Garages that repair a large petrol engine need a replacement automatic belt tensioner. It presses a smooth idler on the back of the six-rib accessory belt (21.4 mm wide), follows the belt as it stretches, and damps the flutter from firing pulses. A fitter swings it back with a 400 mm bar with a half-inch square drive (ISO 1174). The unit is replaced whole. It works in water, salt and grit at -40 to 100 °C.

Interfaces, seen from the engine, with angles anticlockwise about the axis of a round pocket in the front cover:
- three M8 bolts at 53 mm radius, at 25.5°, 228.5° and 311.5°, with their faces in one plane;
- pocket 88 mm in diameter and 26 mm deep, with the same depth free behind the idler, and 35 mm free in front of the mounting plane, with more only for the bar;
- belt centre plane 6 mm from the mounting plane, toward the engine;
- idler centre with a nominal belt: 115 mm from the pocket's axis, at 75°. The belt pushes it anticlockwise.

The maker is an engine-parts firm with forging, moulding, machining, welding, casting, presswork, wire forming and coating. It buys in bearings, fasteners, rubber and powder-metal parts.

| Target | Value |
|---|---|
| Yearly volume | 100,000 |
| Factory cost | under €11 |
| Mass | 1.25 kg at most |
| Idler force, nominal belt, without friction | 250 N or more |
| Change of that force within 20 mm either way | ±10% at most |
| Peak idler force, nominal belt | 420 N |
| Idler movement from nominal | 30 mm or more each way |
| Friction, as a share of that force | 30 to 40% |
| Hand force on the bar | 200 N at most |
| Idler tilt, new and worn | 0.3° at most |
| Belt speed | 40 m/s |
| Belt wander | ±1 mm |
| Smallest backward bend of the belt | 65 mm diameter |
| Life without service | 4,000 h |

---

Heights are measured from the unit's front face, with the engine upward. The mounting plane is at 31.5 mm and the belt's centre plane at 37.5 mm.

## What the belt and the fitter ask

**1. Swing and torque.** The pivot goes on the pocket's axis, so the arm is 115 mm long. Moving the idler 30 mm each way takes 15° each way; I give 18°, 36° in all. A force of 250 N needs 250 × 0.115 = 29 N·m at mid-travel. I aim for 32.5 N·m, which gives 283 N.

**2. The arm lies in front of the belt.** Behind the belt, its edge with wander reaches 17.7 mm past the mounting plane. That leaves 8.3 mm of the 26 mm, too little for a beam 12.5 mm deep. In front there is room, so the pulley sits between arm and engine, beside the housing.

## A spring that fits the pocket

**3. Torsion coil of 6 mm square wire.** It lies round the pivot, with 51 mm mean diameter and 4.8 turns.
- Rate: 206,000 × 108 / 773 mm of coil = 28,800 N·mm/rad, or 0.50 N·m per degree. The bent ends lower it to about 0.47.
- Wound up 51° on the free-arm stop, it gives 24 N·m there, 32.5 at mid-travel and 41 on the load stop.
- Stress on the load stop: 41,000 / 36 mm³ = 1,140 MPa, and an estimated 1,300 MPa inside the leg's bend.

Round 6 mm wire would already work at 32,500 / 21.2 = 1,530 MPa at mid-travel. Round 8 mm wire is 1.9 times as stiff, and the force would change by ±27% within 20 mm of idler movement. Round 7 mm wire is no stronger than the square wire (33.7 against 36 mm³) and adds 1 mm of height to every turn.

**4. The force is not as flat as asked.** Twenty millimetres of idler movement is 10° out of 69° of wind-up, or ±14.5%. For ±10% the coil needs seven turns, about 15 mm more height. The unit would be 70 mm deep, and the engine leaves 61 mm. The target is missed, so the buyer must say whether ±14.5% will do or whether the engine can free at least 9 mm more depth.

**5. The coil also holds the arm axially.** It is coiled at 9 mm pitch and fitted at 6.8 mm, so it is pressed about 9 mm shorter. It holds the arm on its thrust washer with an estimated 250 N, which fixes the pulley's plane.

## Friction that grows with the spring's torque

**6. A shoe loaded by the spring's own leg.** Pivot friction alone gives 0.17 × 283 N × 12 mm = 0.6 N·m, 2% of the torque. So the spring's straight lower leg bears on a post of the arm and, about 23 mm further on, on a curved shoe. On the load stop that pair of forces is 41 / 0.023 = 1.8 kN. The shoe leans on a ramp of the arm slanted 35° and presses its pad on the inside of the housing, 69 mm in diameter. Since the torque itself loads the pad, friction rises with it.

**7. Steel shoe, nylon pad.** The leg's small contact would make plastic creep, so the shoe is sintered steel. The pad is PA6 with PTFE, 85° by 16 mm and 1.5 mm thick. At mid-travel it carries an estimated 1,250 N, or 1,250 / (46.6 × 14.8) = 1.8 MPa on the face below its lead-in chamfer. Plain PA6, at a coefficient of 0.2, would bring friction to an estimated 43%, over the 40% allowed.

**8. The damper sits where it pushes the arm the same way as the belt.** The hub then stays against one side of the spindle. The bushing carries about (1,250 + 283) / (24 × 36) = 1.8 MPa.

## Keeping the idler in the belt's plane

**9. Long bushing, braced beam.** The 24 mm journal carries a 36 mm sleeve of the pad's nylon, with 0.15 mm of play. The belt pulls about 31 mm above the middle of the beam, so 420 N twists it with 13 N·m. Crossed ribs under the beam stiffen it against that.

**10. Aluminium A380 for housing and arm.** Iron of the same shape weighs 2.7 times as much, which the mass limit rules out. Die casting gives ribs, ears, stops and spindle in one shot, which the cost target needs.

## The bar and the stops

**11. A 12.8 mm square 51 mm from the pivot.** The bar's end is 451 mm from the pivot. A block round the square meets the housing's load stop about 39 mm out along the arm. If the fitter leans on it with 200 N, the stop takes (90 - 41) / 0.039 = 1.3 kN. Without a belt, this block and a lug on the arm's rim rest against the housing.

## The idler

**12. A drawn steel pulley, 76 mm by 30.5 mm.** At 40 m/s it turns at 10,050 rpm; at the 65 mm limit it would be 11,750. Its flat is 25.4 mm wide and leaves the belt 1.3 mm on one side and 2.7 mm on the other.

**13. A 6203 sealed bearing.** The stub ends 0.2 mm below the inner ring, so the bolt clamps the ring. A dished shield under the bolt head covers the seal on the engine's side.

## Closed for life

**14. Labyrinth and staking.** The housing's spigot runs inside the arm's rim with a gap of 0.6 to 0.7 mm and about 6 mm of overlap. A steel plate, keyed on the spindle's hexagon, is held by six staked tabs. That saves a screw and thread.

## Making

- Housing, arm: die cast and tumbled. The housing's journal, friction wall and hexagon are machined in one set-up, and the arm's bore and stub in one.
- Spring: coiled with open pitch, stress relieved, phosphated.
- Shoe: bought in, pressed at three levels and sintered; the pad is moulded onto it.
- Bushing, washer: injection moulded.
- Pulley: drawn from 2 mm DC01, bearing seat bored after drawing.
- Plate, shield: pressed from DC01, zinc plated.
- Bought: 6203-2RS C3 bearing; M10 × 20 flange bolt with locking patch.

## Assembly

1. Press the bearing into the pulley and stake it.
2. Put bushing and shoe into the arm.
3. Hook the spring's tang into the housing's window.
4. Bring the arm onto the spindle to 6 mm short of home, wind it past the stops and press it home.
5. Add washer and plate; stake the tabs with the arm still pressed home.
6. Ease the arm onto its stop.
7. Fit pulley, shield and bolt; tighten to 35 N·m.
8. Measure torque, friction and pulley height.

## Check

| Target | Verdict |
|---|---|
| Bolts, pocket, room | Met: holes 8.4 mm (locating) and two of 10.5 mm; 80 mm across and 23.5 mm deep in the pocket; 31.5 mm in front |
| Bar | Met as drawn: 12.8 mm square, widening to 13.0 mm, where ISO 1174 allows 12.76 to 13.03 mm; the casting has 0.03 mm to spare and must be gauged |
| Volume, cost | Not costed, so €11 is still to be shown before release; casting to shape, drawing, staking and a standard bearing serve both |
| Mass | About 1.1 kg estimated; to be weighed |
| Idler force | Met new: 283 N against 250 N. Not shown with the pad worn out: (69 - 4) × 0.47 / 0.115 = 266 N, from which the spring's tolerance and its set at 100 °C must still be taken |
| Change of force | Missed: ±14.5% |
| Peak 420 N | To be tested |
| Movement | Met: 36 mm each way |
| Friction | To be tested: estimated 43 × 0.15 / 0.2 = 32% at a coefficient of 0.15, and 43 × 0.18 / 0.2 = 39% at 0.18 |
| Hand force | Met: 41 × 1.39 / 0.451 = 126 N |
| Tilt | To be tested: about 0.25° estimated when new, unknown when worn; 0.3° allows 36 × tan 0.3° = 0.19 mm of play, so the bushing's wear must be worked out |
| Belt speed | To be tested with the bearing |
| Wander | To be tested: only 0.3 mm to spare at the tighter side, at the drawn heights, whose tolerances must be added up first |
| Back bend | Met: 76 mm |
| Life, temperature, salt | Life missed: the arm's web is stressed above its yield strength, as set out below. The rest to be tested; the joint has no rubber seal, and the window for the spring's tang is open toward the pocket; if salt or grit gets in, they need a seal and a cover |

Weak spots, all still open:
- At a wrap of, say, 96° the belt gets only 283 / (2 sin 48°) = 190 N of tension. The buyer must give the real wrap and the tension needed.
- The spring steel has little margin on the load stop. Its fatigue over 4,000 h must be worked out; chrome-silicon wire is the fallback.
- Coils are 0.8 mm apart as drawn. Thickening of the wire and winding may leave 0.3 mm, and casting scatter less; the least gap on the load stop is to be calculated.
- The web that ties the ramp to the hub sees an estimated 170 MPa at its sharpest place, just above the yield strength of A380, about 160 MPa. It must get a thicker section or a rounder corner, worked out to bear 4,000 h of flutter; the spring's leg above it limits the room.
- A fully worn pad costs about 4° of wind-up, and the idler force left is not yet shown.
- The nylon with PTFE in pad and bushing costs more than plain PA6, which may rub harder than a coefficient of 0.2 and wear faster than hoped. The grade must rub at 0.15 to 0.18: at 0.14 friction is down to 43 × 0.14 / 0.2 = 30%, the least asked. Its wear on the cast wall is still to be tested.

The model that follows still has the web as first drawn. That holds up its release, and so do the buyer's answer on the change of force and the open points above.

design.py (build123d, millimetres) builds the pieces and their assembly, and ends with product, the parts list, where each made piece names the folder of its shop programs. Its other words: bodies: what moves as one, the first standing still; joins: how the copies of a body hold; joints: a tree, each at 0 in the pose drawn; stops: copies that meet at the end of a range; springs: their two ends; order: each copy with the way it comes from, and how far; show: about six seconds of the product at work; stands: false if it is held, hung or bolted down; mounted: what a wall, door or bench holds; set: formed after fitting; part_of: the larger machine; yearly: how many are made in a year; spec: the ratings, loads, sizes and flows of such a product; turn: leaves its place by turning.

FILE: design.py
"""Automatic belt tensioner: a torsion spring in a die-cast housing swings an arm and pulley against the belt."""
from math import acos, asin, cos, degrees, hypot, radians, sin, tan

from build123d import *


# Heights stand on the arm's outer face; angles run anticlockwise about the pivot.
WALL, RIB_W, CAST_EDGE, SMALL_EDGE = 4, 3, 1.5, 0.8
DRAFT, CORE_DRAFT, POCKET_DRAFT, MOULD_DRAFT = 1.5, 3, 5, 0.6
STOCK, LEAD_IN = 0.3, 0.5  # left on cast and drawn faces for machining; chamfer where a fit enters

# Housing
TOP, CUP_R, CUP_EDGE, CUP_FOOT = 55, 39, 5.5, 3
FLANGE_Z, FLANGE_TOP, FLANGE_R, FLANGE_HOLLOW = 20, 29, 42.5, 2
EAR_CIRCLE_R, EAR_R, BOSS_R, BOSS_TOP, HOLE_CHAMFER = 53, 10, 9.7, 31.5, 0.3
EARS = {228.5: 8.4, 311.5: 10.5, 25.5: 10.5}  # angle: hole for an M8 bolt; the close one locates
FLANGE_SOLID = (55, 199)  # too narrow for a pocket between these angles
WINDOW_AT, WINDOW_W, WINDOW_Z, WINDOW_BACK, WINDOW_CORNER = 260, 11.5, 39, 30.5, 5
PAD_W, PAD_R, PAD_CORNER = 32, 40, 2.5
DISH_R, DISH_STEP, MOUTH_R, MOUTH_EDGE = 19, 0.3, 7.8, 10
SKIRT_Z, SKIRT_R = 12, 37.5
SPIGOT_Z, SPIGOT_R = 5, 36.5  # the skirt goes on down inside the arm's rim, a labyrinth all round
DRUM_D, DRUM_TOP, DRUM_DRAFT = 69, 23, 1.2  # the wall that the damper rubs
SPINDLE_D, SPINDLE_DRAFT, SPINDLE_ROOT, SHOULDER_D, SHOULDER_Z = 24, 0.7, 1.5, 35, 44  # cast with draft, machined straight
COLLAR_AF, COLLAR_CORNER, COLLAR_Z = 18, 3, 0.2  # the spindle's hexagon end keys the retaining plate
TAB_W, TAB_L, TAB_H = 6, 1.2, 1.3  # staked over the plate from each flat
GUIDE_AT, GUIDE_ANGLE, GUIDE_Z = 345, 20, 44.3  # the top coil lies on this curved seat, which keeps the tang in its window
ROOF_RIBS, ROOF_RIB_STEP, ROOF_RIB_W, ROOF_FILLET = 9, 30, 5, 4  # they carry the damper's side load from the spindle to the wall
CEILING = TOP - WALL

# Stops
STOP_AT, STOP_Z, STOP_R, STOP_L, STOP_ROOT_L = 279, 13, 41.5, 10, 17.5
LUG_W, LUG_IN, LUG_TOP, BUTTRESS_W = 6.5, 38, 18.5, 13
BLOCK_W, REAR_STOP_Z, REAR_STOP_R = 21, 13.5, 42.6  # the block round the square meets a stop at each end of its travel
TRAVEL = 36
STOP_MID = (STOP_Z + LUG_TOP) / 2

# Arm; its beam lies along +x
ARM_AT, ARM_L = 57, 115
COVER_R, ARM_PARTING, RIM_TOP = 39, 9, 10.8
BEAM_TOP, BEAM_ROOT_W, BEAM_END_W, BEAM_EDGE, BEAM_BLEND, ROOT_BLEND = 12.5, 32, 27, 2.5, 3, 6
POST_R, GUSSET_L, GUSSET_R, DRIVE_X, DRIVE_BOSS_R = 15.8, 13, 6, 51, 17.5
DRIVE_SQUARE, DRIVE_DRAFT = 12.8, 0.6  # cored from both ends; 1/2 inch square drive to ISO 1174 (12.76 to 13.03)
HUB_D, HUB_BORE, HUB_TOP, RECESS_D, RECESS_H = 33.4, 27, 42.3, 38, 6
RIM_IN, RIB_OUT = SPIGOT_R + 0.7, DRUM_D / 2 - 1.2  # the cover's rim and ribs clear the spigot
POST_TOP, SEAT_D, THREAD_Z, BRACE_ANGLE = 25.5, 24, 22, 27
CORE_PINS, CORE_PIN_D = [(41.5, -11), (41.5, 11), (DRIVE_X, -12), (DRIVE_X, 12)], 5  # round the square
BED_RIBS, COIL_RIBS = (12, 72), (-30, -10, 10, 30, 70, 110, 150)  # from the spring's leg; from the beam, which they tie to the hub
DECK, DECK_R = 9, RECESS_D / 2 + WALL  # over the recess; the spring's leg passes above it

WIRE, WIRE_CORNER = 6, 0.5
TANG_Z, TANG_TIP, TANG_BEND_R = 47.5, 36, 10
COIL_R, COIL_PITCH, COIL_ANGLE = 25.5, 6.8, 1737  # left-hand; it ends where the damper pushes the arm the same way as the belt
FREE_PITCH = 9  # pressed 9 mm shorter between the ribs of housing and arm, the coil holds the arm on its thrust washer with 250 N
END_ANGLE = 180  # the last of the coil falls faster, so that the leg passes under it
LEG_R, LEG_BEND, LEG_Z, LEG_REACH = 18, 74, 12.5, 18  # the lower end turns in to a straight leg
PRELOAD = 51  # degrees wound up on the free-arm stop: 24 N m there, 32.5 at mid-travel, 41 on the load stop
TANG_SIDE = (WINDOW_W - WIRE) / 2
TANG_ANGLE = degrees(asin((TANG_SIDE + TANG_BEND_R) / (COIL_R + TANG_BEND_R)))
TANG_L = TANG_TIP - (COIL_R + TANG_BEND_R) * cos(radians(TANG_ANGLE))
COIL_AT, EVEN_ANGLE = WINDOW_AT + TANG_ANGLE, COIL_ANGLE - END_ANGLE
LEG_AT, END_PITCH = COIL_AT + COIL_ANGLE + LEG_BEND, ((TANG_Z - LEG_Z) * 360 - COIL_PITCH * EVEN_ANGLE) / END_ANGLE
LEG_X, LEG_ROOT = LEG_R + (COIL_R - LEG_R) * cos(radians(LEG_BEND)), (COIL_R - LEG_R) * sin(radians(LEG_BEND))

# Damper; its angles start square to the spring's leg, whose tip bears at the middle of the pad's height and arc
SHOE_IN, SHOE_OUT, SHOE_H, SHOE_ANGLE, NOSE_ANGLE = 26.5, 33, 16, 88, 5.5
SHELF_IN, SHELF_H, SHELF_ANGLES = 24, 3.5, (5, 75)  # passes under the leg and stiffens the shoe
SHOE_BACK, SHOE_STEP = 30, 9  # above the step only its back goes on, beside the coil
DOVETAILS, DOVETAIL_W, DOVETAIL_H = (12, 76), 4.5, 1.5
PAD_INSET, PAD_LEAD_IN = 1.5, 1.2  # degrees short of the shoe's ends; height of the chamfer that enters the drum
RAMP_SLANT, RAMP_ANGLE, RAMP_DRAFT, FULCRUM_R = 35, 40, 1, 8  # the ramp's slant sets the damping
WEB_R, WEB_ANGLES, WEB_BLEND, WEB_EDGE, LEG_PLAY = 24.5, (-7, 3), 3, 0.3, 2  # a web under the leg ties the ramp to the hub
WEB_CORE_R, WEB_CORE_ANGLES = (24, 29.5), (-35, -15)  # cored from the outer face
SHOE_Z = SPIGOT_Z + LEAD_IN
RAMP = Location((SHOE_OUT, 0), RAMP_SLANT)

BUSH_PLAY, BUSH_L, BUSH_SLIT, BUSH_FLANGE_D, BUSH_FLANGE_T = 0.15, 36, 1.5, 32, 1.5
KEY_AT, KEY_W, KEY_H, KEY_PLAY = -90, 4, 2.5, 0.3  # from the beam; the slit lies opposite, on the unloaded side
PLATE_D, PLATE_T, PLATE_AF, WASHER_T, WASHER_HOLE = 36, 2.5, 18.1, 1.5, 24.4
WASHER_Z = RECESS_H - WASHER_T
PLATE_Z = WASHER_Z - PLATE_T
TIP_BORE = 2 * (MOUTH_R - (TOP - DISH_STEP - COLLAR_Z) * tan(radians(DRAFT)))

# Pulley
PULLEY_D, PULLEY_W, PULLEY_T, PULLEY_Z, PULLEY_BEND, TRIM_EDGE = 76, 30.5, 2, 21, 2.5, 0.6
CUP_BORE, CUP_BEND, CUP_CORNER, CUP_HOLE = 39.97, 4, 1, 35  # N7 seat of the bearing
STAKES, STAKE_W, STAKE_H = 6, 3, 1  # they hold the outer ring against the cup's lip
BEARING_BORE, BEARING_D, BEARING_W, BEARING_Z = 17, 40, 12, 29.5  # 6203-2RS
STUB_D = 16.99  # g6: the inner ring stands still, is clamped, and comes off by hand
INNER_RING_D, OUTER_RING_BORE, SEAL_SUNK = 24.4, 32, 0.3
BEARING_TOP = BEARING_Z + BEARING_W
STUB_TOP, CUP_DEPTH = BEARING_TOP - 0.2, BEARING_TOP - PULLEY_Z  # the stub ends short, so the bolt clamps the ring
SHIELD_D, SHIELD_T, SHIELD_H, SHIELD_BEND = 47.6, 2, 8, 2
SHIELD_FLOOR_R, SHIELD_TOP_R, SHIELD_WALL, SHIELD_SLOPE, SHIELD_HOLE = 13, 21.5, 70, 42, 10.5
BOLT_D, BOLT_L, BOLT_PITCH = 10, 20, 1.5  # tightened to 35 N m
BOLT_AF, BOLT_HEAD_H, BOLT_FLANGE_D, BOLT_FLANGE_T, BOLT_AT = 13, 9.5, 20.8, 1.8, 33  # ISO 4162 M10

UP = (Align.CENTER, Align.CENTER, Align.MIN)
DOWN = (Align.CENTER, Align.CENTER, Align.MAX)


def polar(r, angle):
    return r * cos(radians(angle)), r * sin(radians(angle))


def lean(height, angle=DRAFT):
    return height * tan(radians(angle))


def coil_z(angle, turn=0):
    """The height of the wire's middle where that turn of the spring passes that angle."""
    run = 360 * turn + (angle - COIL_AT) % 360
    return TANG_Z - (COIL_PITCH * min(run, EVEN_ANGLE) + END_PITCH * max(run - EVEN_ANGLE, 0)) / 360


def radius_of(edge):
    return hypot((edge @ 0.5).X, (edge @ 0.5).Y)


def edges_at(shape, z):
    return shape.edges().filter_by(lambda e: all(abs((e @ t).Z - z) < 1e-4 for t in (0, 0.5, 1)))


def section(*corners, plane=Plane.XZ):
    """An outline through (r, z) or (r, z, corner radius)."""
    with BuildSketch(plane) as outline:
        Polygon(*[c[:2] for c in corners], align=None)
        for r, z, radius in (c for c in corners if len(c) == 3):
            fillet(outline.vertices().sort_by_distance((r, z, 0))[0], radius)
    return outline.sketch


def turned(*corners):
    with BuildPart() as body:
        revolve(section(*corners))
    return body.part


def sector(inner, outer, start, end):
    with BuildSketch() as ring:
        with BuildLine():
            arcs = [CenterArc((0, 0), r, start, end - start) for r in (inner, outer)]
            for t in (0, 1):
                Line(arcs[0] @ t, arcs[1] @ t)
        make_face()
    return ring.sketch


def hexagon(across):
    with BuildSketch() as outline:
        RegularPolygon(across / 2, 6, major_radius=False, rotation=30)
        fillet(outline.vertices(), COLLAR_CORNER)
    return outline.sketch


def drafted(sketch, z, to, angle=DRAFT, edge=0):
    """Each face of a sketch extruded from one height to another with draft, and its far edge rounded."""
    solids = []
    for face in (Pos(0, 0, z) * sketch).faces():
        base = Plane((0, 0, z), z_dir=(0, 0, to - z))
        with BuildPart() as prism:
            extrude(face, abs(to - z), base.z_dir)
            draft(prism.faces().filter_by(Plane.XY, reverse=True), base, angle)
            if edge:
                fillet(edges_at(prism, to), edge)
        solids.append(prism.part)
    return solids


def lug(angle, *levels):
    """A lug or rib at that angle, lofted through rectangles (z, inner, outer, one side, other side)."""
    with BuildPart() as body:
        for z, inner, outer, a, b in levels:
            with BuildSketch(Plane.XY.offset(z).rotated((0, 0, angle))):
                with Locations(((inner + outer) / 2, (a + b) / 2)):
                    RectangleRounded(outer - inner, abs(b - a), SMALL_EDGE)
        loft(ruled=True)
    return body.part


def rib(angle, inner, outer, root, crest, width=RIB_W):
    grow = lean(abs(crest - root), CORE_DRAFT)
    return lug(angle, (root, inner - grow, outer + grow, -width / 2 - grow, width / 2 + grow), (crest, inner, outer, -width / 2, width / 2))


EAR_XY = [polar(EAR_CIRCLE_R, angle) for angle in EARS]


def flange_outline(margin=EAR_R):
    (left_at, _, back_at), (left, right, back) = EARS, EAR_XY
    swing = degrees(acos((FLANGE_R - EAR_R) / EAR_CIRCLE_R))
    with BuildSketch() as outline:
        with BuildLine():
            rear = CenterArc((0, 0), FLANGE_R - EAR_R, back_at + swing, left_at - back_at - 2 * swing)
            Polyline(rear @ 1, left, right)
            SagittaArc(right, back, FLANGE_HOLLOW)
            Line(back, rear @ 0)
        make_face()
        offset(amount=margin)
    return outline.sketch


def window():
    """The notch for the spring's tang, open to the top so that the die forms it without a slide."""
    low, high = (WINDOW_W / 2 + lean(z - TANG_Z) for z in (WINDOW_Z, TOP + 1))
    with BuildPart() as notch:
        extrude(section((-low, WINDOW_Z, WINDOW_CORNER), (low, WINDOW_Z, WINDOW_CORNER), (high, TOP + 1), (-high, TOP + 1), plane=Plane.YZ), FLANGE_R)
        split(bisect_by=Plane((WINDOW_BACK, 0, TOP), z_dir=(1, 0, lean(1, CORE_DRAFT))))
    return notch.part.rotate(Axis.Z, WINDOW_AT)


def housing_casting():
    drum, spindle, shoulder = DRUM_D / 2 - STOCK, SPINDLE_D / 2 + STOCK, SHOULDER_Z - STOCK
    tip, step, boss, sunk = COLLAR_Z - STOCK, WASHER_Z - STOCK, BOSS_TOP + STOCK, FLANGE_TOP - 1
    with BuildSketch() as pockets:  # under the flange
        add(flange_outline(EAR_R - RIB_W))
        Circle(CUP_R, mode=Mode.SUBTRACT)
        with Locations(*EAR_XY):
            Circle(EAR_R, mode=Mode.SUBTRACT)
        add(sector(SKIRT_R, EAR_CIRCLE_R, *FLANGE_SOLID), mode=Mode.SUBTRACT)
        fillet(pockets.vertices(), CAST_EDGE)
    with BuildSketch() as pad:
        Circle(PAD_R)
        with Locations(polar(PAD_R, WINDOW_AT)):
            Rectangle(PAD_R, PAD_W, rotation=WINDOW_AT, mode=Mode.INTERSECT)
        fillet(pad.vertices(), PAD_CORNER)
    with BuildPart() as housing:
        # Bosses and flange
        with Locations(*EAR_XY):
            add(turned((0, sunk), (EAR_R + 1, sunk), (EAR_R + 1, FLANGE_TOP), (BOSS_R, FLANGE_TOP, SMALL_EDGE),
                       (BOSS_R - lean(boss - FLANGE_TOP, CORE_DRAFT), boss, SMALL_EDGE), (0, boss)))
        add(drafted(flange_outline(), FLANGE_TOP, TOP), mode=Mode.INTERSECT)
        add(drafted(flange_outline(), FLANGE_TOP, FLANGE_Z, edge=CAST_EDGE))
        add(drafted(pockets.sketch, FLANGE_Z, FLANGE_TOP - WALL, POCKET_DRAFT, SMALL_EDGE), mode=Mode.SUBTRACT)
        # Pad round the window, cup, skirt and spigot
        add(drafted(pad.sketch, FLANGE_TOP, TOP - 0.1, edge=CAST_EDGE))
        fillet(edges_at(housing, FLANGE_TOP).filter_by(lambda e: radius_of(e) < PAD_R + 0.1), PAD_CORNER)
        add(turned((0, sunk), (CUP_R + CUP_FOOT, sunk), (CUP_R + CUP_FOOT, FLANGE_TOP), (CUP_R, FLANGE_TOP, CUP_FOOT),
                   (CUP_R - lean(TOP - FLANGE_TOP, 1), TOP, CUP_EDGE), (0, TOP)))
        add(turned((0, SPIGOT_Z), (SPIGOT_R - lean(SKIRT_Z - SPIGOT_Z), SPIGOT_Z), (SPIGOT_R, SKIRT_Z), (SKIRT_R, SKIRT_Z, SMALL_EDGE),
                   (SKIRT_R + lean(FLANGE_Z - SKIRT_Z, 2), FLANGE_Z, SMALL_EDGE), (CUP_R - 0.2, FLANGE_Z), (0, FLANGE_TOP)))
        # Free-arm stop; behind the cup, a second one and the load stop
        for angle, face, way, low, r in ((STOP_AT, 0, -1, STOP_Z, STOP_R), (ARM_AT, -BLOCK_W / 2, -1, REAR_STOP_Z, REAR_STOP_R),
                                         (ARM_AT + TRAVEL, BLOCK_W / 2, 1, REAR_STOP_Z, REAR_STOP_R)):
            levels = ((low, STOP_L), (FLANGE_Z, STOP_ROOT_L), (FLANGE_TOP, STOP_ROOT_L + 0.5))
            reach = turned((0, low), (r, low), (r + lean(FLANGE_TOP - low), FLANGE_TOP), (0, FLANGE_TOP))
            add(reach & lug(angle, *[(z, MOUTH_R, EAR_CIRCLE_R, face + way * lean(STOP_MID - z), face + way * length) for z, length in levels]))
        # Spring pocket, spindle, and roof ribs that step down and bear on the first coil
        add(turned((0, 0), (drum, 0), (drum, SPIGOT_Z), (drum - lean(CEILING - SPIGOT_Z, DRUM_DRAFT), CEILING, CAST_EDGE), (0, CEILING)), mode=Mode.SUBTRACT)
        add(turned((0, step), (spindle, step), (spindle + lean(shoulder - step, SPINDLE_DRAFT), shoulder, SPINDLE_ROOT), (SHOULDER_D / 2, shoulder),
                   (SHOULDER_D / 2 + lean(CEILING - shoulder, CORE_DRAFT), CEILING, ROOF_FILLET), (COIL_R, CEILING), (COIL_R, TOP), (0, TOP)))
        add(drafted(hexagon(COLLAR_AF + 2 * (STOCK + lean(step - tip, CORE_DRAFT))), step, tip, CORE_DRAFT))
        for angle in range(GUIDE_AT, GUIDE_AT + ROOF_RIBS * ROOF_RIB_STEP, ROOF_RIB_STEP):
            add(rib(angle, MOUTH_R, DRUM_D / 2, CEILING, coil_z(angle) + WIRE / 2, ROOF_RIB_W))
        seat = COIL_R - WIRE / 2 + lean(CEILING - coil_z(GUIDE_AT))
        add(drafted(sector(SPINDLE_D / 2, seat, GUIDE_AT - GUIDE_ANGLE / 2, GUIDE_AT + GUIDE_ANGLE / 2), CEILING, GUIDE_Z))
        # Hollow of the spindle with its trumpet mouth, window and cored holes
        add(turned((0, tip), (TIP_BORE / 2 - lean(STOCK), tip), (MOUTH_R, TOP - DISH_STEP, MOUTH_EDGE),
                   (DISH_R, TOP - DISH_STEP), (DISH_R + DISH_STEP, TOP), (0, TOP)), mode=Mode.SUBTRACT)
        add(window(), mode=Mode.SUBTRACT)
        fillet(housing.edges(Select.NEW).filter_by(lambda e: (e @ 0.5).Z > TOP - 1 or radius_of(e) > SKIRT_R), SMALL_EDGE)
        for xy, d in zip(EAR_XY, EARS.values()):
            with Locations((*xy, FLANGE_Z)):
                Cone(d / 2 - STOCK, d / 2 - STOCK - lean(boss - FLANGE_Z, CORE_DRAFT), boss - FLANGE_Z, align=UP, mode=Mode.SUBTRACT)
    return housing.part


def make_housing(staked=True):
    with BuildPart() as housing:
        add(housing_casting())
        # Machined journal, friction wall and hexagon, boss faces and bolt holes
        add(turned((0, -WALL), (0, COLLAR_Z), (SPINDLE_D / 2, COLLAR_Z), (SPINDLE_D / 2, SHOULDER_Z, SPINDLE_ROOT), (COIL_R, SHOULDER_Z), (COIL_R, DRUM_TOP),
                   (DRUM_D / 2, DRUM_TOP), (DRUM_D / 2, SPIGOT_Z + LEAD_IN), (DRUM_D / 2 + LEAD_IN, SPIGOT_Z), (DRUM_D / 2, -WALL)), mode=Mode.SUBTRACT)
        with BuildSketch():
            Circle(COIL_R)
            add(hexagon(COLLAR_AF), mode=Mode.SUBTRACT)
        extrude(amount=WASHER_Z, mode=Mode.SUBTRACT)
        for xy, d in zip(EAR_XY, EARS.values()):
            with Locations((*xy, BOSS_TOP)):
                Cylinder(EAR_R, WALL, align=UP, mode=Mode.SUBTRACT)
                CounterSinkHole(d / 2, d / 2 + HOLE_CHAMFER, BOSS_TOP - FLANGE_Z, 90)
        if staked:  # each tab is pressed out of a dent in the spindle's end
            with Locations((0, 0, PLATE_Z)), PolarLocations(COLLAR_AF / 2, 6):
                Box(2 * TAB_L, TAB_W, TAB_H, align=DOWN)
            with Locations((0, 0, PLATE_Z - TAB_H)), PolarLocations(COLLAR_AF / 2, 6):
                Box(COLLAR_AF - TIP_BORE + 2 * TAB_L, TAB_W, WALL, align=DOWN, mode=Mode.SUBTRACT)
    return housing.part

def arm_casting():
    leg, stop, top, seat = LEG_AT - ARM_AT, STOP_AT - ARM_AT, HUB_TOP + STOCK, BEARING_Z + STOCK
    bore, stub, core = HUB_BORE / 2 - STOCK, STUB_D / 2 + STOCK, (BOLT_D - BOLT_PITCH) / 2 - STOCK
    with BuildSketch() as beam:
        Polygon((0, -BEAM_ROOT_W / 2), (ARM_L, -BEAM_END_W / 2), (ARM_L, BEAM_END_W / 2), (0, BEAM_ROOT_W / 2), align=None)
        with Locations((DRIVE_X / 2, 0)):  # at full width from the square to the cover, for the bar's torque
            SlotCenterToCenter(DRIVE_X, 2 * DRIVE_BOSS_R)
        fillet(beam.vertices().filter_by(lambda v: v.X > DRIVE_X + 1), BEAM_BLEND)
    with BuildSketch() as foot:
        add(beam.sketch)
        Circle(COVER_R)
        with Locations((ARM_L, 0)):
            Circle(POST_R)
        fillet(foot.vertices().filter_by(lambda v: v.Y and v.X < COVER_R), ROOT_BLEND)
        fillet(foot.vertices().filter_by(lambda v: v.Y and v.X > ARM_L - POST_R), CAST_EDGE)
    with BuildSketch() as pockets:  # between crossed ribs under the beam
        start, end = DRIVE_X + DRIVE_SQUARE / 2 + WALL, ARM_L - POST_R
        with Locations(((start + end) / 2, 0)):
            Rectangle(end - start, BEAM_END_W - 2 * WALL)
            for way in (1, -1):
                Rectangle(ARM_L, WALL, rotation=way * BRACE_ANGLE, mode=Mode.SUBTRACT)
        fillet(pockets.vertices(), CAST_EDGE)
        with Locations(*CORE_PINS):
            Circle(CORE_PIN_D / 2)
    with BuildSketch() as square:
        with Locations((DRIVE_X, 0)):
            RectangleRounded(DRIVE_SQUARE, DRIVE_SQUARE, SMALL_EDGE)
    with BuildSketch() as block:
        with Locations((RIB_OUT, 0)):
            RectangleRounded(DRIVE_X + BLOCK_W / 2 - RIB_OUT, BLOCK_W + 2 * lean(STOP_MID - ARM_PARTING), CAST_EDGE, align=(Align.MIN, Align.CENTER))
    with BuildSketch() as ramp:
        add(sector(SHOE_IN + 0.5, RIB_OUT + 0.5, -RAMP_ANGLE, RAMP_ANGLE))
        with Locations(RAMP * Pos(0, lean(SHOE_Z - WALL, RAMP_DRAFT))):
            Rectangle(DRUM_D, DRUM_D, align=(Align.CENTER, Align.MIN), mode=Mode.SUBTRACT)
        for r, end in zip((SHOE_BACK, WEB_R), WEB_ANGLES):
            add(sector(HUB_D / 2, r, -RAMP_ANGLE, end))
        root = (*polar(WEB_R, WEB_ANGLES[0]), 0)
        fillet(ramp.vertices().sort_by_distance(root)[1:], SMALL_EDGE)
        fillet(ramp.vertices().sort_by_distance(root)[0], WEB_BLEND)
    with BuildSketch() as passage:  # for the spring's leg, over the web
        with Locations((LEG_X - LEG_R, 0)):
            SlotCenterToCenter(2 * LEG_ROOT, 2 * (LEG_R + LEG_PLAY) + WIRE, rotation=90)
    with BuildSketch() as hollow:
        add(sector(*WEB_CORE_R, *WEB_CORE_ANGLES))
        fillet(hollow.vertices(), CAST_EDGE)
    with BuildPart() as driver:
        add(drafted(ramp.sketch, WALL, SHOE_Z + SHOE_STEP, RAMP_DRAFT))
        add(drafted(passage.sketch, FLANGE_Z, DECK, CORE_DRAFT, WEB_BLEND), mode=Mode.SUBTRACT)
        fillet(driver.edges(Select.NEW).filter_by(lambda e: (e @ 0.5).Z > DECK + 0.1), WEB_EDGE)
    with BuildPart() as arm:
        # Beam, which sweeps up to the post, and cover
        add(drafted(beam.sketch, ARM_PARTING, PULLEY_Z))
        extrude(section((-COVER_R, BEAM_TOP), (ARM_L - GUSSET_L, BEAM_TOP, GUSSET_R), (ARM_L - GUSSET_L + lean(TOP - BEAM_TOP, POCKET_DRAFT), TOP),
                        (-COVER_R, TOP)), COVER_R, both=True, mode=Mode.SUBTRACT)
        fillet(arm.edges(Select.NEW).filter_by(lambda e: abs((e @ 0.5).Y) > 1), BEAM_EDGE)
        add(drafted(foot.sketch, ARM_PARTING, 0, edge=BEAM_EDGE))
        # Stop block, which also deepens the square, and pockets
        add(drafted(block.sketch, ARM_PARTING, LUG_TOP))
        add(turned((0, RIM_TOP), (LUG_IN, RIM_TOP), (LUG_IN + lean(FLANGE_Z - RIM_TOP), FLANGE_Z), (0, FLANGE_Z)), mode=Mode.SUBTRACT)
        add(drafted(pockets.sketch, 0, BEAM_TOP - WALL, CORE_DRAFT, SMALL_EDGE), mode=Mode.SUBTRACT)
        for end in (0, LUG_TOP):
            add(drafted(square.sketch, ARM_PARTING, end, -DRIVE_DRAFT), mode=Mode.SUBTRACT)
        # Rim, and the stop lug on its buttress
        add(turned((0, ARM_PARTING), (COVER_R, ARM_PARTING), (COVER_R - lean(RIM_TOP - ARM_PARTING, POCKET_DRAFT), RIM_TOP, CAST_EDGE), (0, RIM_TOP)))
        left, right = LUG_W + 1 - BUTTRESS_W, LUG_W + 1
        add(lug(stop, *[(z, RIB_OUT, r, left + inset, right - inset) for z, r, inset in
                        ((0.5, COVER_R - BEAM_EDGE, 1.2), (BEAM_EDGE, COVER_R + 0.3, 1), (ARM_PARTING, STOP_R, 0), (RIM_TOP - 0.2, COVER_R, 1))]))
        add(lug(stop, *[(z, LUG_IN + lean(z - ARM_PARTING), STOP_R - 0.1 - lean(z - ARM_PARTING), lean(z - STOP_MID), LUG_W - lean(z - STOP_MID))
                        for z in (ARM_PARTING, LUG_TOP)]))
        # Floor, the ramp that drives the damper with its web, and ribs under damper, leg and last coil
        add(turned((0, DECK), (DECK_R - lean(DECK - WALL, POCKET_DRAFT), DECK, CAST_EDGE), (DECK_R, WALL, CAST_EDGE),
                   (RIM_IN - lean(RIM_TOP - WALL, CORE_DRAFT), WALL, SMALL_EDGE), (RIM_IN, RIM_TOP), (0, RIM_TOP)), mode=Mode.SUBTRACT)
        add(Rot(0, 0, leg) * driver.part)
        add(drafted(Rot(0, 0, leg) * hollow.sketch, 0, DECK - WALL, CORE_DRAFT, SMALL_EDGE), mode=Mode.SUBTRACT)
        add([rib(leg + angle, DECK_R - 1, RIB_OUT, WALL, SHOE_Z) for angle in BED_RIBS])
        add(rib(leg + BED_RIBS[0], HUB_BORE / 2, DECK_R - 2, RECESS_H, LEG_Z - WIRE / 2, WALL))
        add([rib(angle, HUB_BORE / 2, RIB_OUT, WALL, coil_z(ARM_AT + angle, COIL_ANGLE // 360) - WIRE / 2) for angle in COIL_RIBS])
        # Hub with the fulcrum of the spring's leg and the notch for the bushing's key
        add(turned((0, RECESS_H), (HUB_D / 2 + 2, DECK), (HUB_D / 2, DECK, 1), (HUB_D / 2 - lean(top - DECK, 1), top), (0, top)))
        with Locations(Rot(0, 0, leg) * Pos(LEG_X - WIRE / 2 - FULCRUM_R, -LEG_ROOT, DECK)):
            Cone(FULCRUM_R + lean(LEG_Z - DECK), FULCRUM_R - lean(WIRE / 2), LEG_Z + WIRE / 2 - DECK, align=UP)
        add(turned((0, 0), (RECESS_D / 2 + lean(RECESS_H, POCKET_DRAFT), 0), (RECESS_D / 2, RECESS_H, SMALL_EDGE), (bore, RECESS_H),
                   (bore - 0.7, (RECESS_H + top) / 2), (bore, top), (0, top)), mode=Mode.SUBTRACT)
        add(rib(KEY_AT, 0, HUB_D / 2, top, HUB_TOP - KEY_H - 0.5, KEY_W + KEY_PLAY), mode=Mode.SUBTRACT)
        # Post and the bearing's stub, cored from both ends
        with Locations((ARM_L, 0)):
            add(turned((0, ARM_PARTING), (POST_R, ARM_PARTING), (POST_R - lean(POST_TOP - ARM_PARTING), POST_TOP, CAST_EDGE), (SEAT_D / 2 + STOCK, POST_TOP, 1),
                       (SEAT_D / 2, seat), (stub + lean(BEARING_W), seat), (stub, STUB_TOP + STOCK), (0, STUB_TOP + STOCK)))
            add(turned((0, 0), (POST_R - WALL, 0), (POST_R - WALL - lean(THREAD_Z, CORE_DRAFT), THREAD_Z, CAST_EDGE), (core - 0.8, THREAD_Z),
                       (core, STUB_TOP + STOCK), (0, STUB_TOP + STOCK)), mode=Mode.SUBTRACT)
    return arm.part


def make_arm():
    with BuildPart() as arm:
        add(arm_casting())
        # Machined hub, stub and M10 thread
        with Locations((0, 0, HUB_TOP)):
            Cylinder(HUB_D / 2, WALL, align=UP, mode=Mode.SUBTRACT)
            CounterSinkHole(HUB_BORE / 2, HUB_BORE / 2 + LEAD_IN, HUB_TOP, 90)
        with Locations((ARM_L, 0)):
            add(turned((0, STUB_TOP), (STUB_D / 2 - LEAD_IN, STUB_TOP), (STUB_D / 2, STUB_TOP - LEAD_IN), (STUB_D / 2, BEARING_Z), (POST_R, BEARING_Z),
                       (POST_R, TOP), (0, TOP)), mode=Mode.SUBTRACT)
            Hole(BOLT_D / 2)
    return arm.part


def make_spring():
    """The coil starts on +x at z = 0, and runs down anticlockwise."""
    wire = Plane.XZ * Pos(COIL_R, 0) * RectangleRounded(WIRE, WIRE, WIRE_CORNER)
    last = Pos(0, 0, -COIL_PITCH * EVEN_ANGLE / 360) * Rot(0, 0, EVEN_ANGLE)
    foot = Pos(0, 0, LEG_Z - TANG_Z) * Rot(0, 0, COIL_ANGLE)
    with BuildPart() as spring:
        with BuildLine() as tang:
            bend = JernArc((COIL_R, 0), (0, -1), TANG_BEND_R, 90 - TANG_ANGLE)
            PolarLine(bend @ 1, TANG_L, -TANG_ANGLE)
        sweep(wire, tang.line)
        for start, pitch, angle in ((Pos(), COIL_PITCH, EVEN_ANGLE), (last, END_PITCH, END_ANGLE)):
            helix = Edge.make_helix(pitch, pitch * angle / 360, COIL_R, normal=(0, 0, -1), lefthand=True)
            sweep(start * wire, start * Rot(0, 0, 180) * helix, is_frenet=True)
        with BuildLine() as leg:
            bend = JernArc((COIL_R, 0), (0, 1), LEG_R, LEG_BEND)
            PolarLine(bend @ 1, LEG_ROOT + LEG_REACH, 90 + LEG_BEND)
        sweep(foot * wire, foot * leg.line)
    return spring.part


def leg_room():
    """What the shoe leaves free above its shelf, with the flat seat of the spring's leg."""
    with BuildSketch() as room:
        Circle(SHOE_IN)
        with Locations((LEG_X + WIRE / 2, LEG_REACH + 0.8)):
            RectangleRounded(2 * WIRE, 2 * WIRE, 0.4, align=Align.MAX)
    return room.sketch


def make_damping_shoe():
    with BuildSketch() as outline:
        add(sector(SHOE_IN, SHOE_OUT, -NOSE_ANGLE, SHOE_ANGLE))
        add(sector(SHELF_IN, SHOE_BACK, *SHELF_ANGLES))
        with Locations(RAMP):
            Rectangle(DRUM_D, DRUM_D, align=(Align.CENTER, Align.MAX), mode=Mode.SUBTRACT)
        with Locations(*[Rot(0, 0, angle) * Pos(SHOE_OUT, 0) for angle in DOVETAILS]):
            Trapezoid(DOVETAIL_W, 2 * DOVETAIL_H, 65, rotation=-90, mode=Mode.SUBTRACT)
        fillet(outline.vertices(), 0.4)
    with BuildPart() as shoe:
        extrude(outline.sketch, SHOE_H, (0, 0, 1))
        extrude(Pos(0, 0, SHELF_H) * leg_room(), SHOE_H, mode=Mode.SUBTRACT)
        with Locations((0, 0, SHOE_STEP)):
            Cylinder(SHOE_BACK, SHOE_H, align=UP, mode=Mode.SUBTRACT)
    return shoe.part


def rubbing_face():
    return turned((0, 0), (DRUM_D / 2, 0), (DRUM_D / 2, SHOE_H - PAD_LEAD_IN), (DRUM_D / 2 - LEAD_IN, SHOE_H), (0, SHOE_H))


def make_friction_pad():
    """Moulded onto the shoe, and into its dovetails."""
    with BuildPart() as pad:
        add(drafted(sector(SHOE_OUT - DOVETAIL_H - 0.3, SKIRT_R, PAD_INSET, SHOE_ANGLE - PAD_INSET), 0, SHOE_H, MOULD_DRAFT))
        add(rubbing_face(), mode=Mode.INTERSECT)
        add(make_damping_shoe(), mode=Mode.SUBTRACT)
    return pad.part


def bushing_bore():
    r = (SPINDLE_D + BUSH_PLAY) / 2
    return turned((0, -BUSH_L), (r, -BUSH_L), (r, BUSH_FLANGE_T, SPINDLE_ROOT), (BUSH_FLANGE_D / 2 - 1, BUSH_FLANGE_T), (BUSH_FLANGE_D / 2, TOP), (0, TOP))


def make_pivot_bushing():
    """The flange stands on z = 0; the sleeve and the key hang below it. It is slit, so that it takes the size of the hub and has room to swell."""
    with BuildPart() as bushing:
        Cylinder(BUSH_FLANGE_D / 2, BUSH_FLANGE_T, align=UP)
        Cylinder(HUB_BORE / 2, BUSH_L, align=DOWN)
        Box(BUSH_FLANGE_D / 2 - 0.5, KEY_W, KEY_H, align=(Align.MIN, Align.CENTER, Align.MAX))
        add(bushing_bore(), mode=Mode.SUBTRACT)
        Box(BUSH_FLANGE_D, BUSH_SLIT, 2 * BUSH_L, align=(Align.MAX, Align.CENTER, Align.CENTER), mode=Mode.SUBTRACT)
    return bushing.part


def make_thrust_washer():
    with BuildPart() as washer:
        Cylinder(PLATE_D / 2, WASHER_T, align=UP)
        Hole(WASHER_HOLE / 2)
    return washer.part


def make_retaining_plate():
    with BuildPart() as plate:
        Cylinder(PLATE_D / 2, PLATE_T, align=UP)
        extrude(hexagon(PLATE_AF), PLATE_T, mode=Mode.SUBTRACT)
    return plate.part


def pulley_faces(width=PULLEY_W, hole=CUP_HOLE):
    """The under and the upper face of the drawn pulley, from its middle outward."""
    rim, cup, t = PULLEY_D / 2, BEARING_D / 2 - STOCK, PULLEY_T
    return ([(hole / 2, CUP_DEPTH), (cup, CUP_DEPTH, CUP_CORNER), (cup, 0, CUP_BEND + t), (rim, 0, PULLEY_BEND + t), (rim, width)],
            [(hole / 2, CUP_DEPTH + t), (cup + t, CUP_DEPTH + t, CUP_CORNER + t), (cup + t, t, CUP_BEND), (rim - t, t, PULLEY_BEND), (rim - t, width)])


def make_pulley(staked=True):
    under, upper = pulley_faces()
    with BuildPart() as pulley:
        revolve(section(*under, *upper[::-1]))
        fillet(edges_at(pulley, PULLEY_W), TRIM_EDGE)
        revolve(section((0, 0), (CUP_BORE / 2, 0), (CUP_BORE / 2, CUP_DEPTH, 0.4), (0, CUP_DEPTH)), mode=Mode.SUBTRACT)
        if staked:  # each lug is pushed up out of a shallow groove
            with Locations((0, 0, BEARING_Z - PULLEY_Z - STAKE_H)), PolarLocations(CUP_BORE / 2, STAKES):
                Box(2 * STAKE_H, STAKE_W, STAKE_H, align=UP)
                Box(2 * STAKE_H / 3, STAKE_W, CUP_BEND + PULLEY_T, align=DOWN, mode=Mode.SUBTRACT)
    return pulley.part


def shield_faces(rim=SHIELD_D / 2, hole=SHIELD_HOLE):
    """The under and the upper face of the shield, from its middle outward."""
    t, h, r = SHIELD_T, SHIELD_H, SHIELD_BEND
    mouth, drop = SHIELD_FLOOR_R + lean(h - t, 90 - SHIELD_WALL), lean(rim - SHIELD_TOP_R, SHIELD_SLOPE)
    dish, edge = lean(t, SHIELD_WALL / 2), lean(t, SHIELD_SLOPE / 2)
    return ([(hole / 2, 0), (SHIELD_FLOOR_R + dish, 0, r + t), (mouth + dish, h - t, r), (SHIELD_TOP_R - edge, h - t, r),
             (rim, h - t - drop - lean(edge, SHIELD_SLOPE))],
            [(hole / 2, t), (SHIELD_FLOOR_R, t, r), (mouth, h, r + t), (SHIELD_TOP_R, h, r + t), (rim, h - drop)])


def make_dust_shield():
    under, upper = shield_faces()
    with BuildPart() as shield:
        revolve(section(*under, *upper[::-1]))
        fillet(edges_at(shield, upper[-1][1]).filter_by(lambda e: radius_of(e) > SHIELD_TOP_R), TRIM_EDGE)
    return shield.part


def make_bearing_inner():
    with BuildPart() as ring:
        Cylinder(INNER_RING_D / 2, BEARING_W, align=UP)
        Hole(BEARING_BORE / 2)
    return ring.part


def make_bearing_outer():
    """The outer ring with its two seals."""
    seal, land, r, w = INNER_RING_D / 2 + 0.05, OUTER_RING_BORE / 2, BEARING_D / 2, BEARING_W
    with BuildPart() as ring:
        revolve(section((seal, SEAL_SUNK), (land, SEAL_SUNK), (land, 0), (r, 0, 0.6), (r, w, 0.6), (land, w), (land, w - SEAL_SUNK), (seal, w - SEAL_SUNK)))
    return ring.part


def make_pulley_bolt():
    shank, crown, flange = BOLT_D / 2, 0.95 * BOLT_AF / 2, BOLT_FLANGE_D / 2
    with BuildPart() as bolt:
        with BuildSketch():
            RegularPolygon(BOLT_AF / 2, 6, major_radius=False)
        extrude(amount=BOLT_HEAD_H)
        Cone(crown + lean(BOLT_HEAD_H, 60), crown, BOLT_HEAD_H, align=UP, mode=Mode.INTERSECT)
        revolve(section((0, -BOLT_L), (shank - 1, -BOLT_L), (shank, 1 - BOLT_L), (shank, 0), (flange, 0), (flange, BOLT_FLANGE_T),
                        (crown, BOLT_FLANGE_T + lean(flange - crown, 25)), (0, BOLT_FLANGE_T)))
    return bolt.part


PULLEY_XY = polar(ARM_L, ARM_AT)
TANG_END = Rot(0, 0, WINDOW_AT) * Pos(TANG_TIP, TANG_SIDE, TANG_Z)
LEG_END = Rot(0, 0, LEG_AT) * Pos(LEG_X, LEG_REACH, LEG_Z)

if __name__ == "__main__":
    assembly = Compound(children=[
        Location((0, 0, 0)) * make_housing(),  # Housing-1
        Location((0, 0, 0), (0, 0, ARM_AT)) * make_arm(),  # Arm-1
        Location((0, 0, TANG_Z), (0, 0, COIL_AT)) * make_spring(),  # Spring-1
        Location((0, 0, SHOE_Z), (0, 0, LEG_AT)) * make_damping_shoe(),  # Damping shoe-1
        Location((0, 0, SHOE_Z), (0, 0, LEG_AT)) * make_friction_pad(),  # Friction pad-1
        Location((0, 0, HUB_TOP), (0, 0, ARM_AT + KEY_AT)) * make_pivot_bushing(),  # Pivot bushing-1
        Location((0, 0, WASHER_Z)) * make_thrust_washer(),  # Thrust washer-1
        Location((0, 0, PLATE_Z)) * make_retaining_plate(),  # Retaining plate-1
        Location((*PULLEY_XY, PULLEY_Z)) * make_pulley(),  # Pulley-1
        Location((*PULLEY_XY, BEARING_Z)) * make_bearing_inner(),  # Bearing inner-1
        Location((*PULLEY_XY, BEARING_Z)) * make_bearing_outer(),  # Bearing outer-1
        Location((*PULLEY_XY, BEARING_TOP)) * make_dust_shield(),  # Dust shield-1
        Location((*PULLEY_XY, BEARING_TOP + SHIELD_T), (0, 0, BOLT_AT)) * make_pulley_bolt(),  # Pulley bolt-1
    ])

ABOVE, BELOW = [0, 0, 1], [0, 0, -1]
BELT_LOAD, HAND, BAR_L = 420, 200, 400  # N on the pulley at mid-travel, with friction; N on the fitter's bar, and its length
BEARING = {"bought": "ball bearing 6203-2RS C3, sealed, with high-temperature grease", "material": "steel", "finish": "steel"}
product = {
    "name": "Belt tensioner",
    "yearly": 100000,

    "pieces": {
        "Housing": {"folder": "housing", "material": "aluminium A380", "finish": "aluminium", "set": True},
        "Arm": {"folder": "arm", "material": "aluminium A380", "finish": "aluminium"},
        "Spring": {"folder": "spring", "material": "spring steel", "finish": "blackened steel"},
        "Damping shoe": {"folder": "damping_shoe", "material": "sintered steel", "finish": "blackened steel"},
        "Friction pad": {"folder": "friction_pad", "material": "PA6 with PTFE", "finish": "dark grey plastic"},
        "Pivot bushing": {"folder": "pivot_bushing", "material": "PA6 with PTFE", "finish": "dark grey plastic"},
        "Thrust washer": {"folder": "thrust_washer", "material": "PA6", "finish": "dark grey plastic"},
        "Retaining plate": {"folder": "retaining_plate", "material": "steel DC01", "finish": "zinc steel"},
        "Pulley": {"folder": "pulley", "material": "steel DC01", "finish": "black paint", "set": True},
        "Dust shield": {"folder": "dust_shield", "material": "steel DC01", "finish": "zinc steel"},
        "Bearing inner": BEARING,  # one bearing, drawn as its two rings
        "Bearing outer": BEARING,
        "Pulley bolt": {"bought": "hex flange bolt M10 x 20, class 8.8, zinc plated, with locking patch, ISO 4162", "material": "steel", "finish": "zinc steel",
                        "threads": [{"male": True, "d": BOLT_D, "pitch": BOLT_PITCH, "from": [0, 0, 0], "to": [0, 0, -BOLT_L]}]},
    },
    "bodies": {  # the spring's leg goes round with the arm; shoe and pad lie free on it, and move outward as the pad wears
        "housing": ["Housing-1", "Spring-1", "Thrust washer-1", "Retaining plate-1"],
        "arm": ["Arm-1", "Pivot bushing-1", "Damping shoe-1", "Friction pad-1", "Bearing inner-1", "Dust shield-1", "Pulley bolt-1"],
        "pulley": ["Pulley-1", "Bearing outer-1"],
    },
    "joins": [["Housing-1", "Retaining plate-1", "stake"], ["Bearing outer-1", "Pulley-1", "press"], ["Pulley-1", "Bearing outer-1", "stake"],
              ["Friction pad-1", "Damping shoe-1", "overmould"]],
    "joints": [
        {"name": "swing", "type": "hinge", "on": "housing", "moves": "arm", "at": [0, 0, FLANGE_Z], "axis": ABOVE, "range": [0, TRAVEL]},
        {"name": "spin", "type": "hinge", "on": "arm", "moves": "pulley", "at": [*PULLEY_XY, BEARING_Z + BEARING_W / 2], "axis": ABOVE},
    ],
    "stops": [{"joint": "swing", "at": at, "between": ["Arm-1", "Housing-1"]} for at in (0, TRAVEL)],
    "springs": [{"copy": "Spring-1", "from": ["housing", TANG_END.position], "to": ["arm", LEG_END.position]}],
    "order": [
        {"put": ["Housing-1"]},
        {"put": ["Spring-1"], "turn": {"at": [0, 0, 0], "axis": ABOVE, "angle": -3}, "path": [[0, 0, -2], [*polar(-3.3, GUIDE_AT - 100), 0], [0, 0, -TOP]]},
        {"group": "damper", "steps": [{"put": ["Damping shoe-1"]}, {"put": ["Friction pad-1"], "from": ABOVE, "travel": 20}]},  # moulded on
        {"group": "arm", "steps": [{"put": ["Arm-1"]}, {"put": ["Pivot bushing-1"], "from": ABOVE, "travel": 40},
                                   {"put": ["@damper"], "from": ABOVE, "travel": 40}]},
        {"put": ["@arm"], "from": BELOW, "travel": 50},  # 6 mm short of home, with the leg seated and the pad in the drum, it is wound past the stops
        {"put": ["Thrust washer-1"], "from": BELOW, "travel": 10},
        {"put": ["Retaining plate-1"], "from": BELOW, "travel": 10},
        {"group": "pulley", "steps": [{"put": ["Pulley-1"]}, {"put": ["Bearing inner-1", "Bearing outer-1"], "from": BELOW, "travel": 25}]},
        {"put": ["@pulley"], "from": ABOVE, "travel": 40},
        {"put": ["Dust shield-1"], "from": ABOVE, "travel": 15},
        {"put": ["Pulley bolt-1"], "from": ABOVE, "travel": 40},
    ],
    "show": [
        {"move": {"swing": TRAVEL}, "seconds": 1.5},
        {"move": {"swing": TRAVEL / 2}, "seconds": 0.8},
        {"move": {"spin": 720, "swing": TRAVEL / 2 + 3}, "seconds": 1.3, "steady": True},
        {"move": {"spin": 1440, "swing": TRAVEL / 2 - 3}, "seconds": 1.3, "steady": True},
        {"move": {"swing": 0}, "seconds": 1.1},
    ],
    "spec": {"loads": [{"on": "Pulley-1", "newtons": BELT_LOAD, "way": [*polar(1, ARM_AT + 90), 0], "at": [*PULLEY_XY, PULLEY_Z + PULLEY_W / 2]},
                       {"on": "Arm-1", "newtons": HAND, "way": [*polar(1, ARM_AT + 90), 0], "at": [*polar(DRIVE_X + BAR_L, ARM_AT), 0]}]},
    "stands": False, "mounted": ["Housing-1"], "part_of": "engine",
}
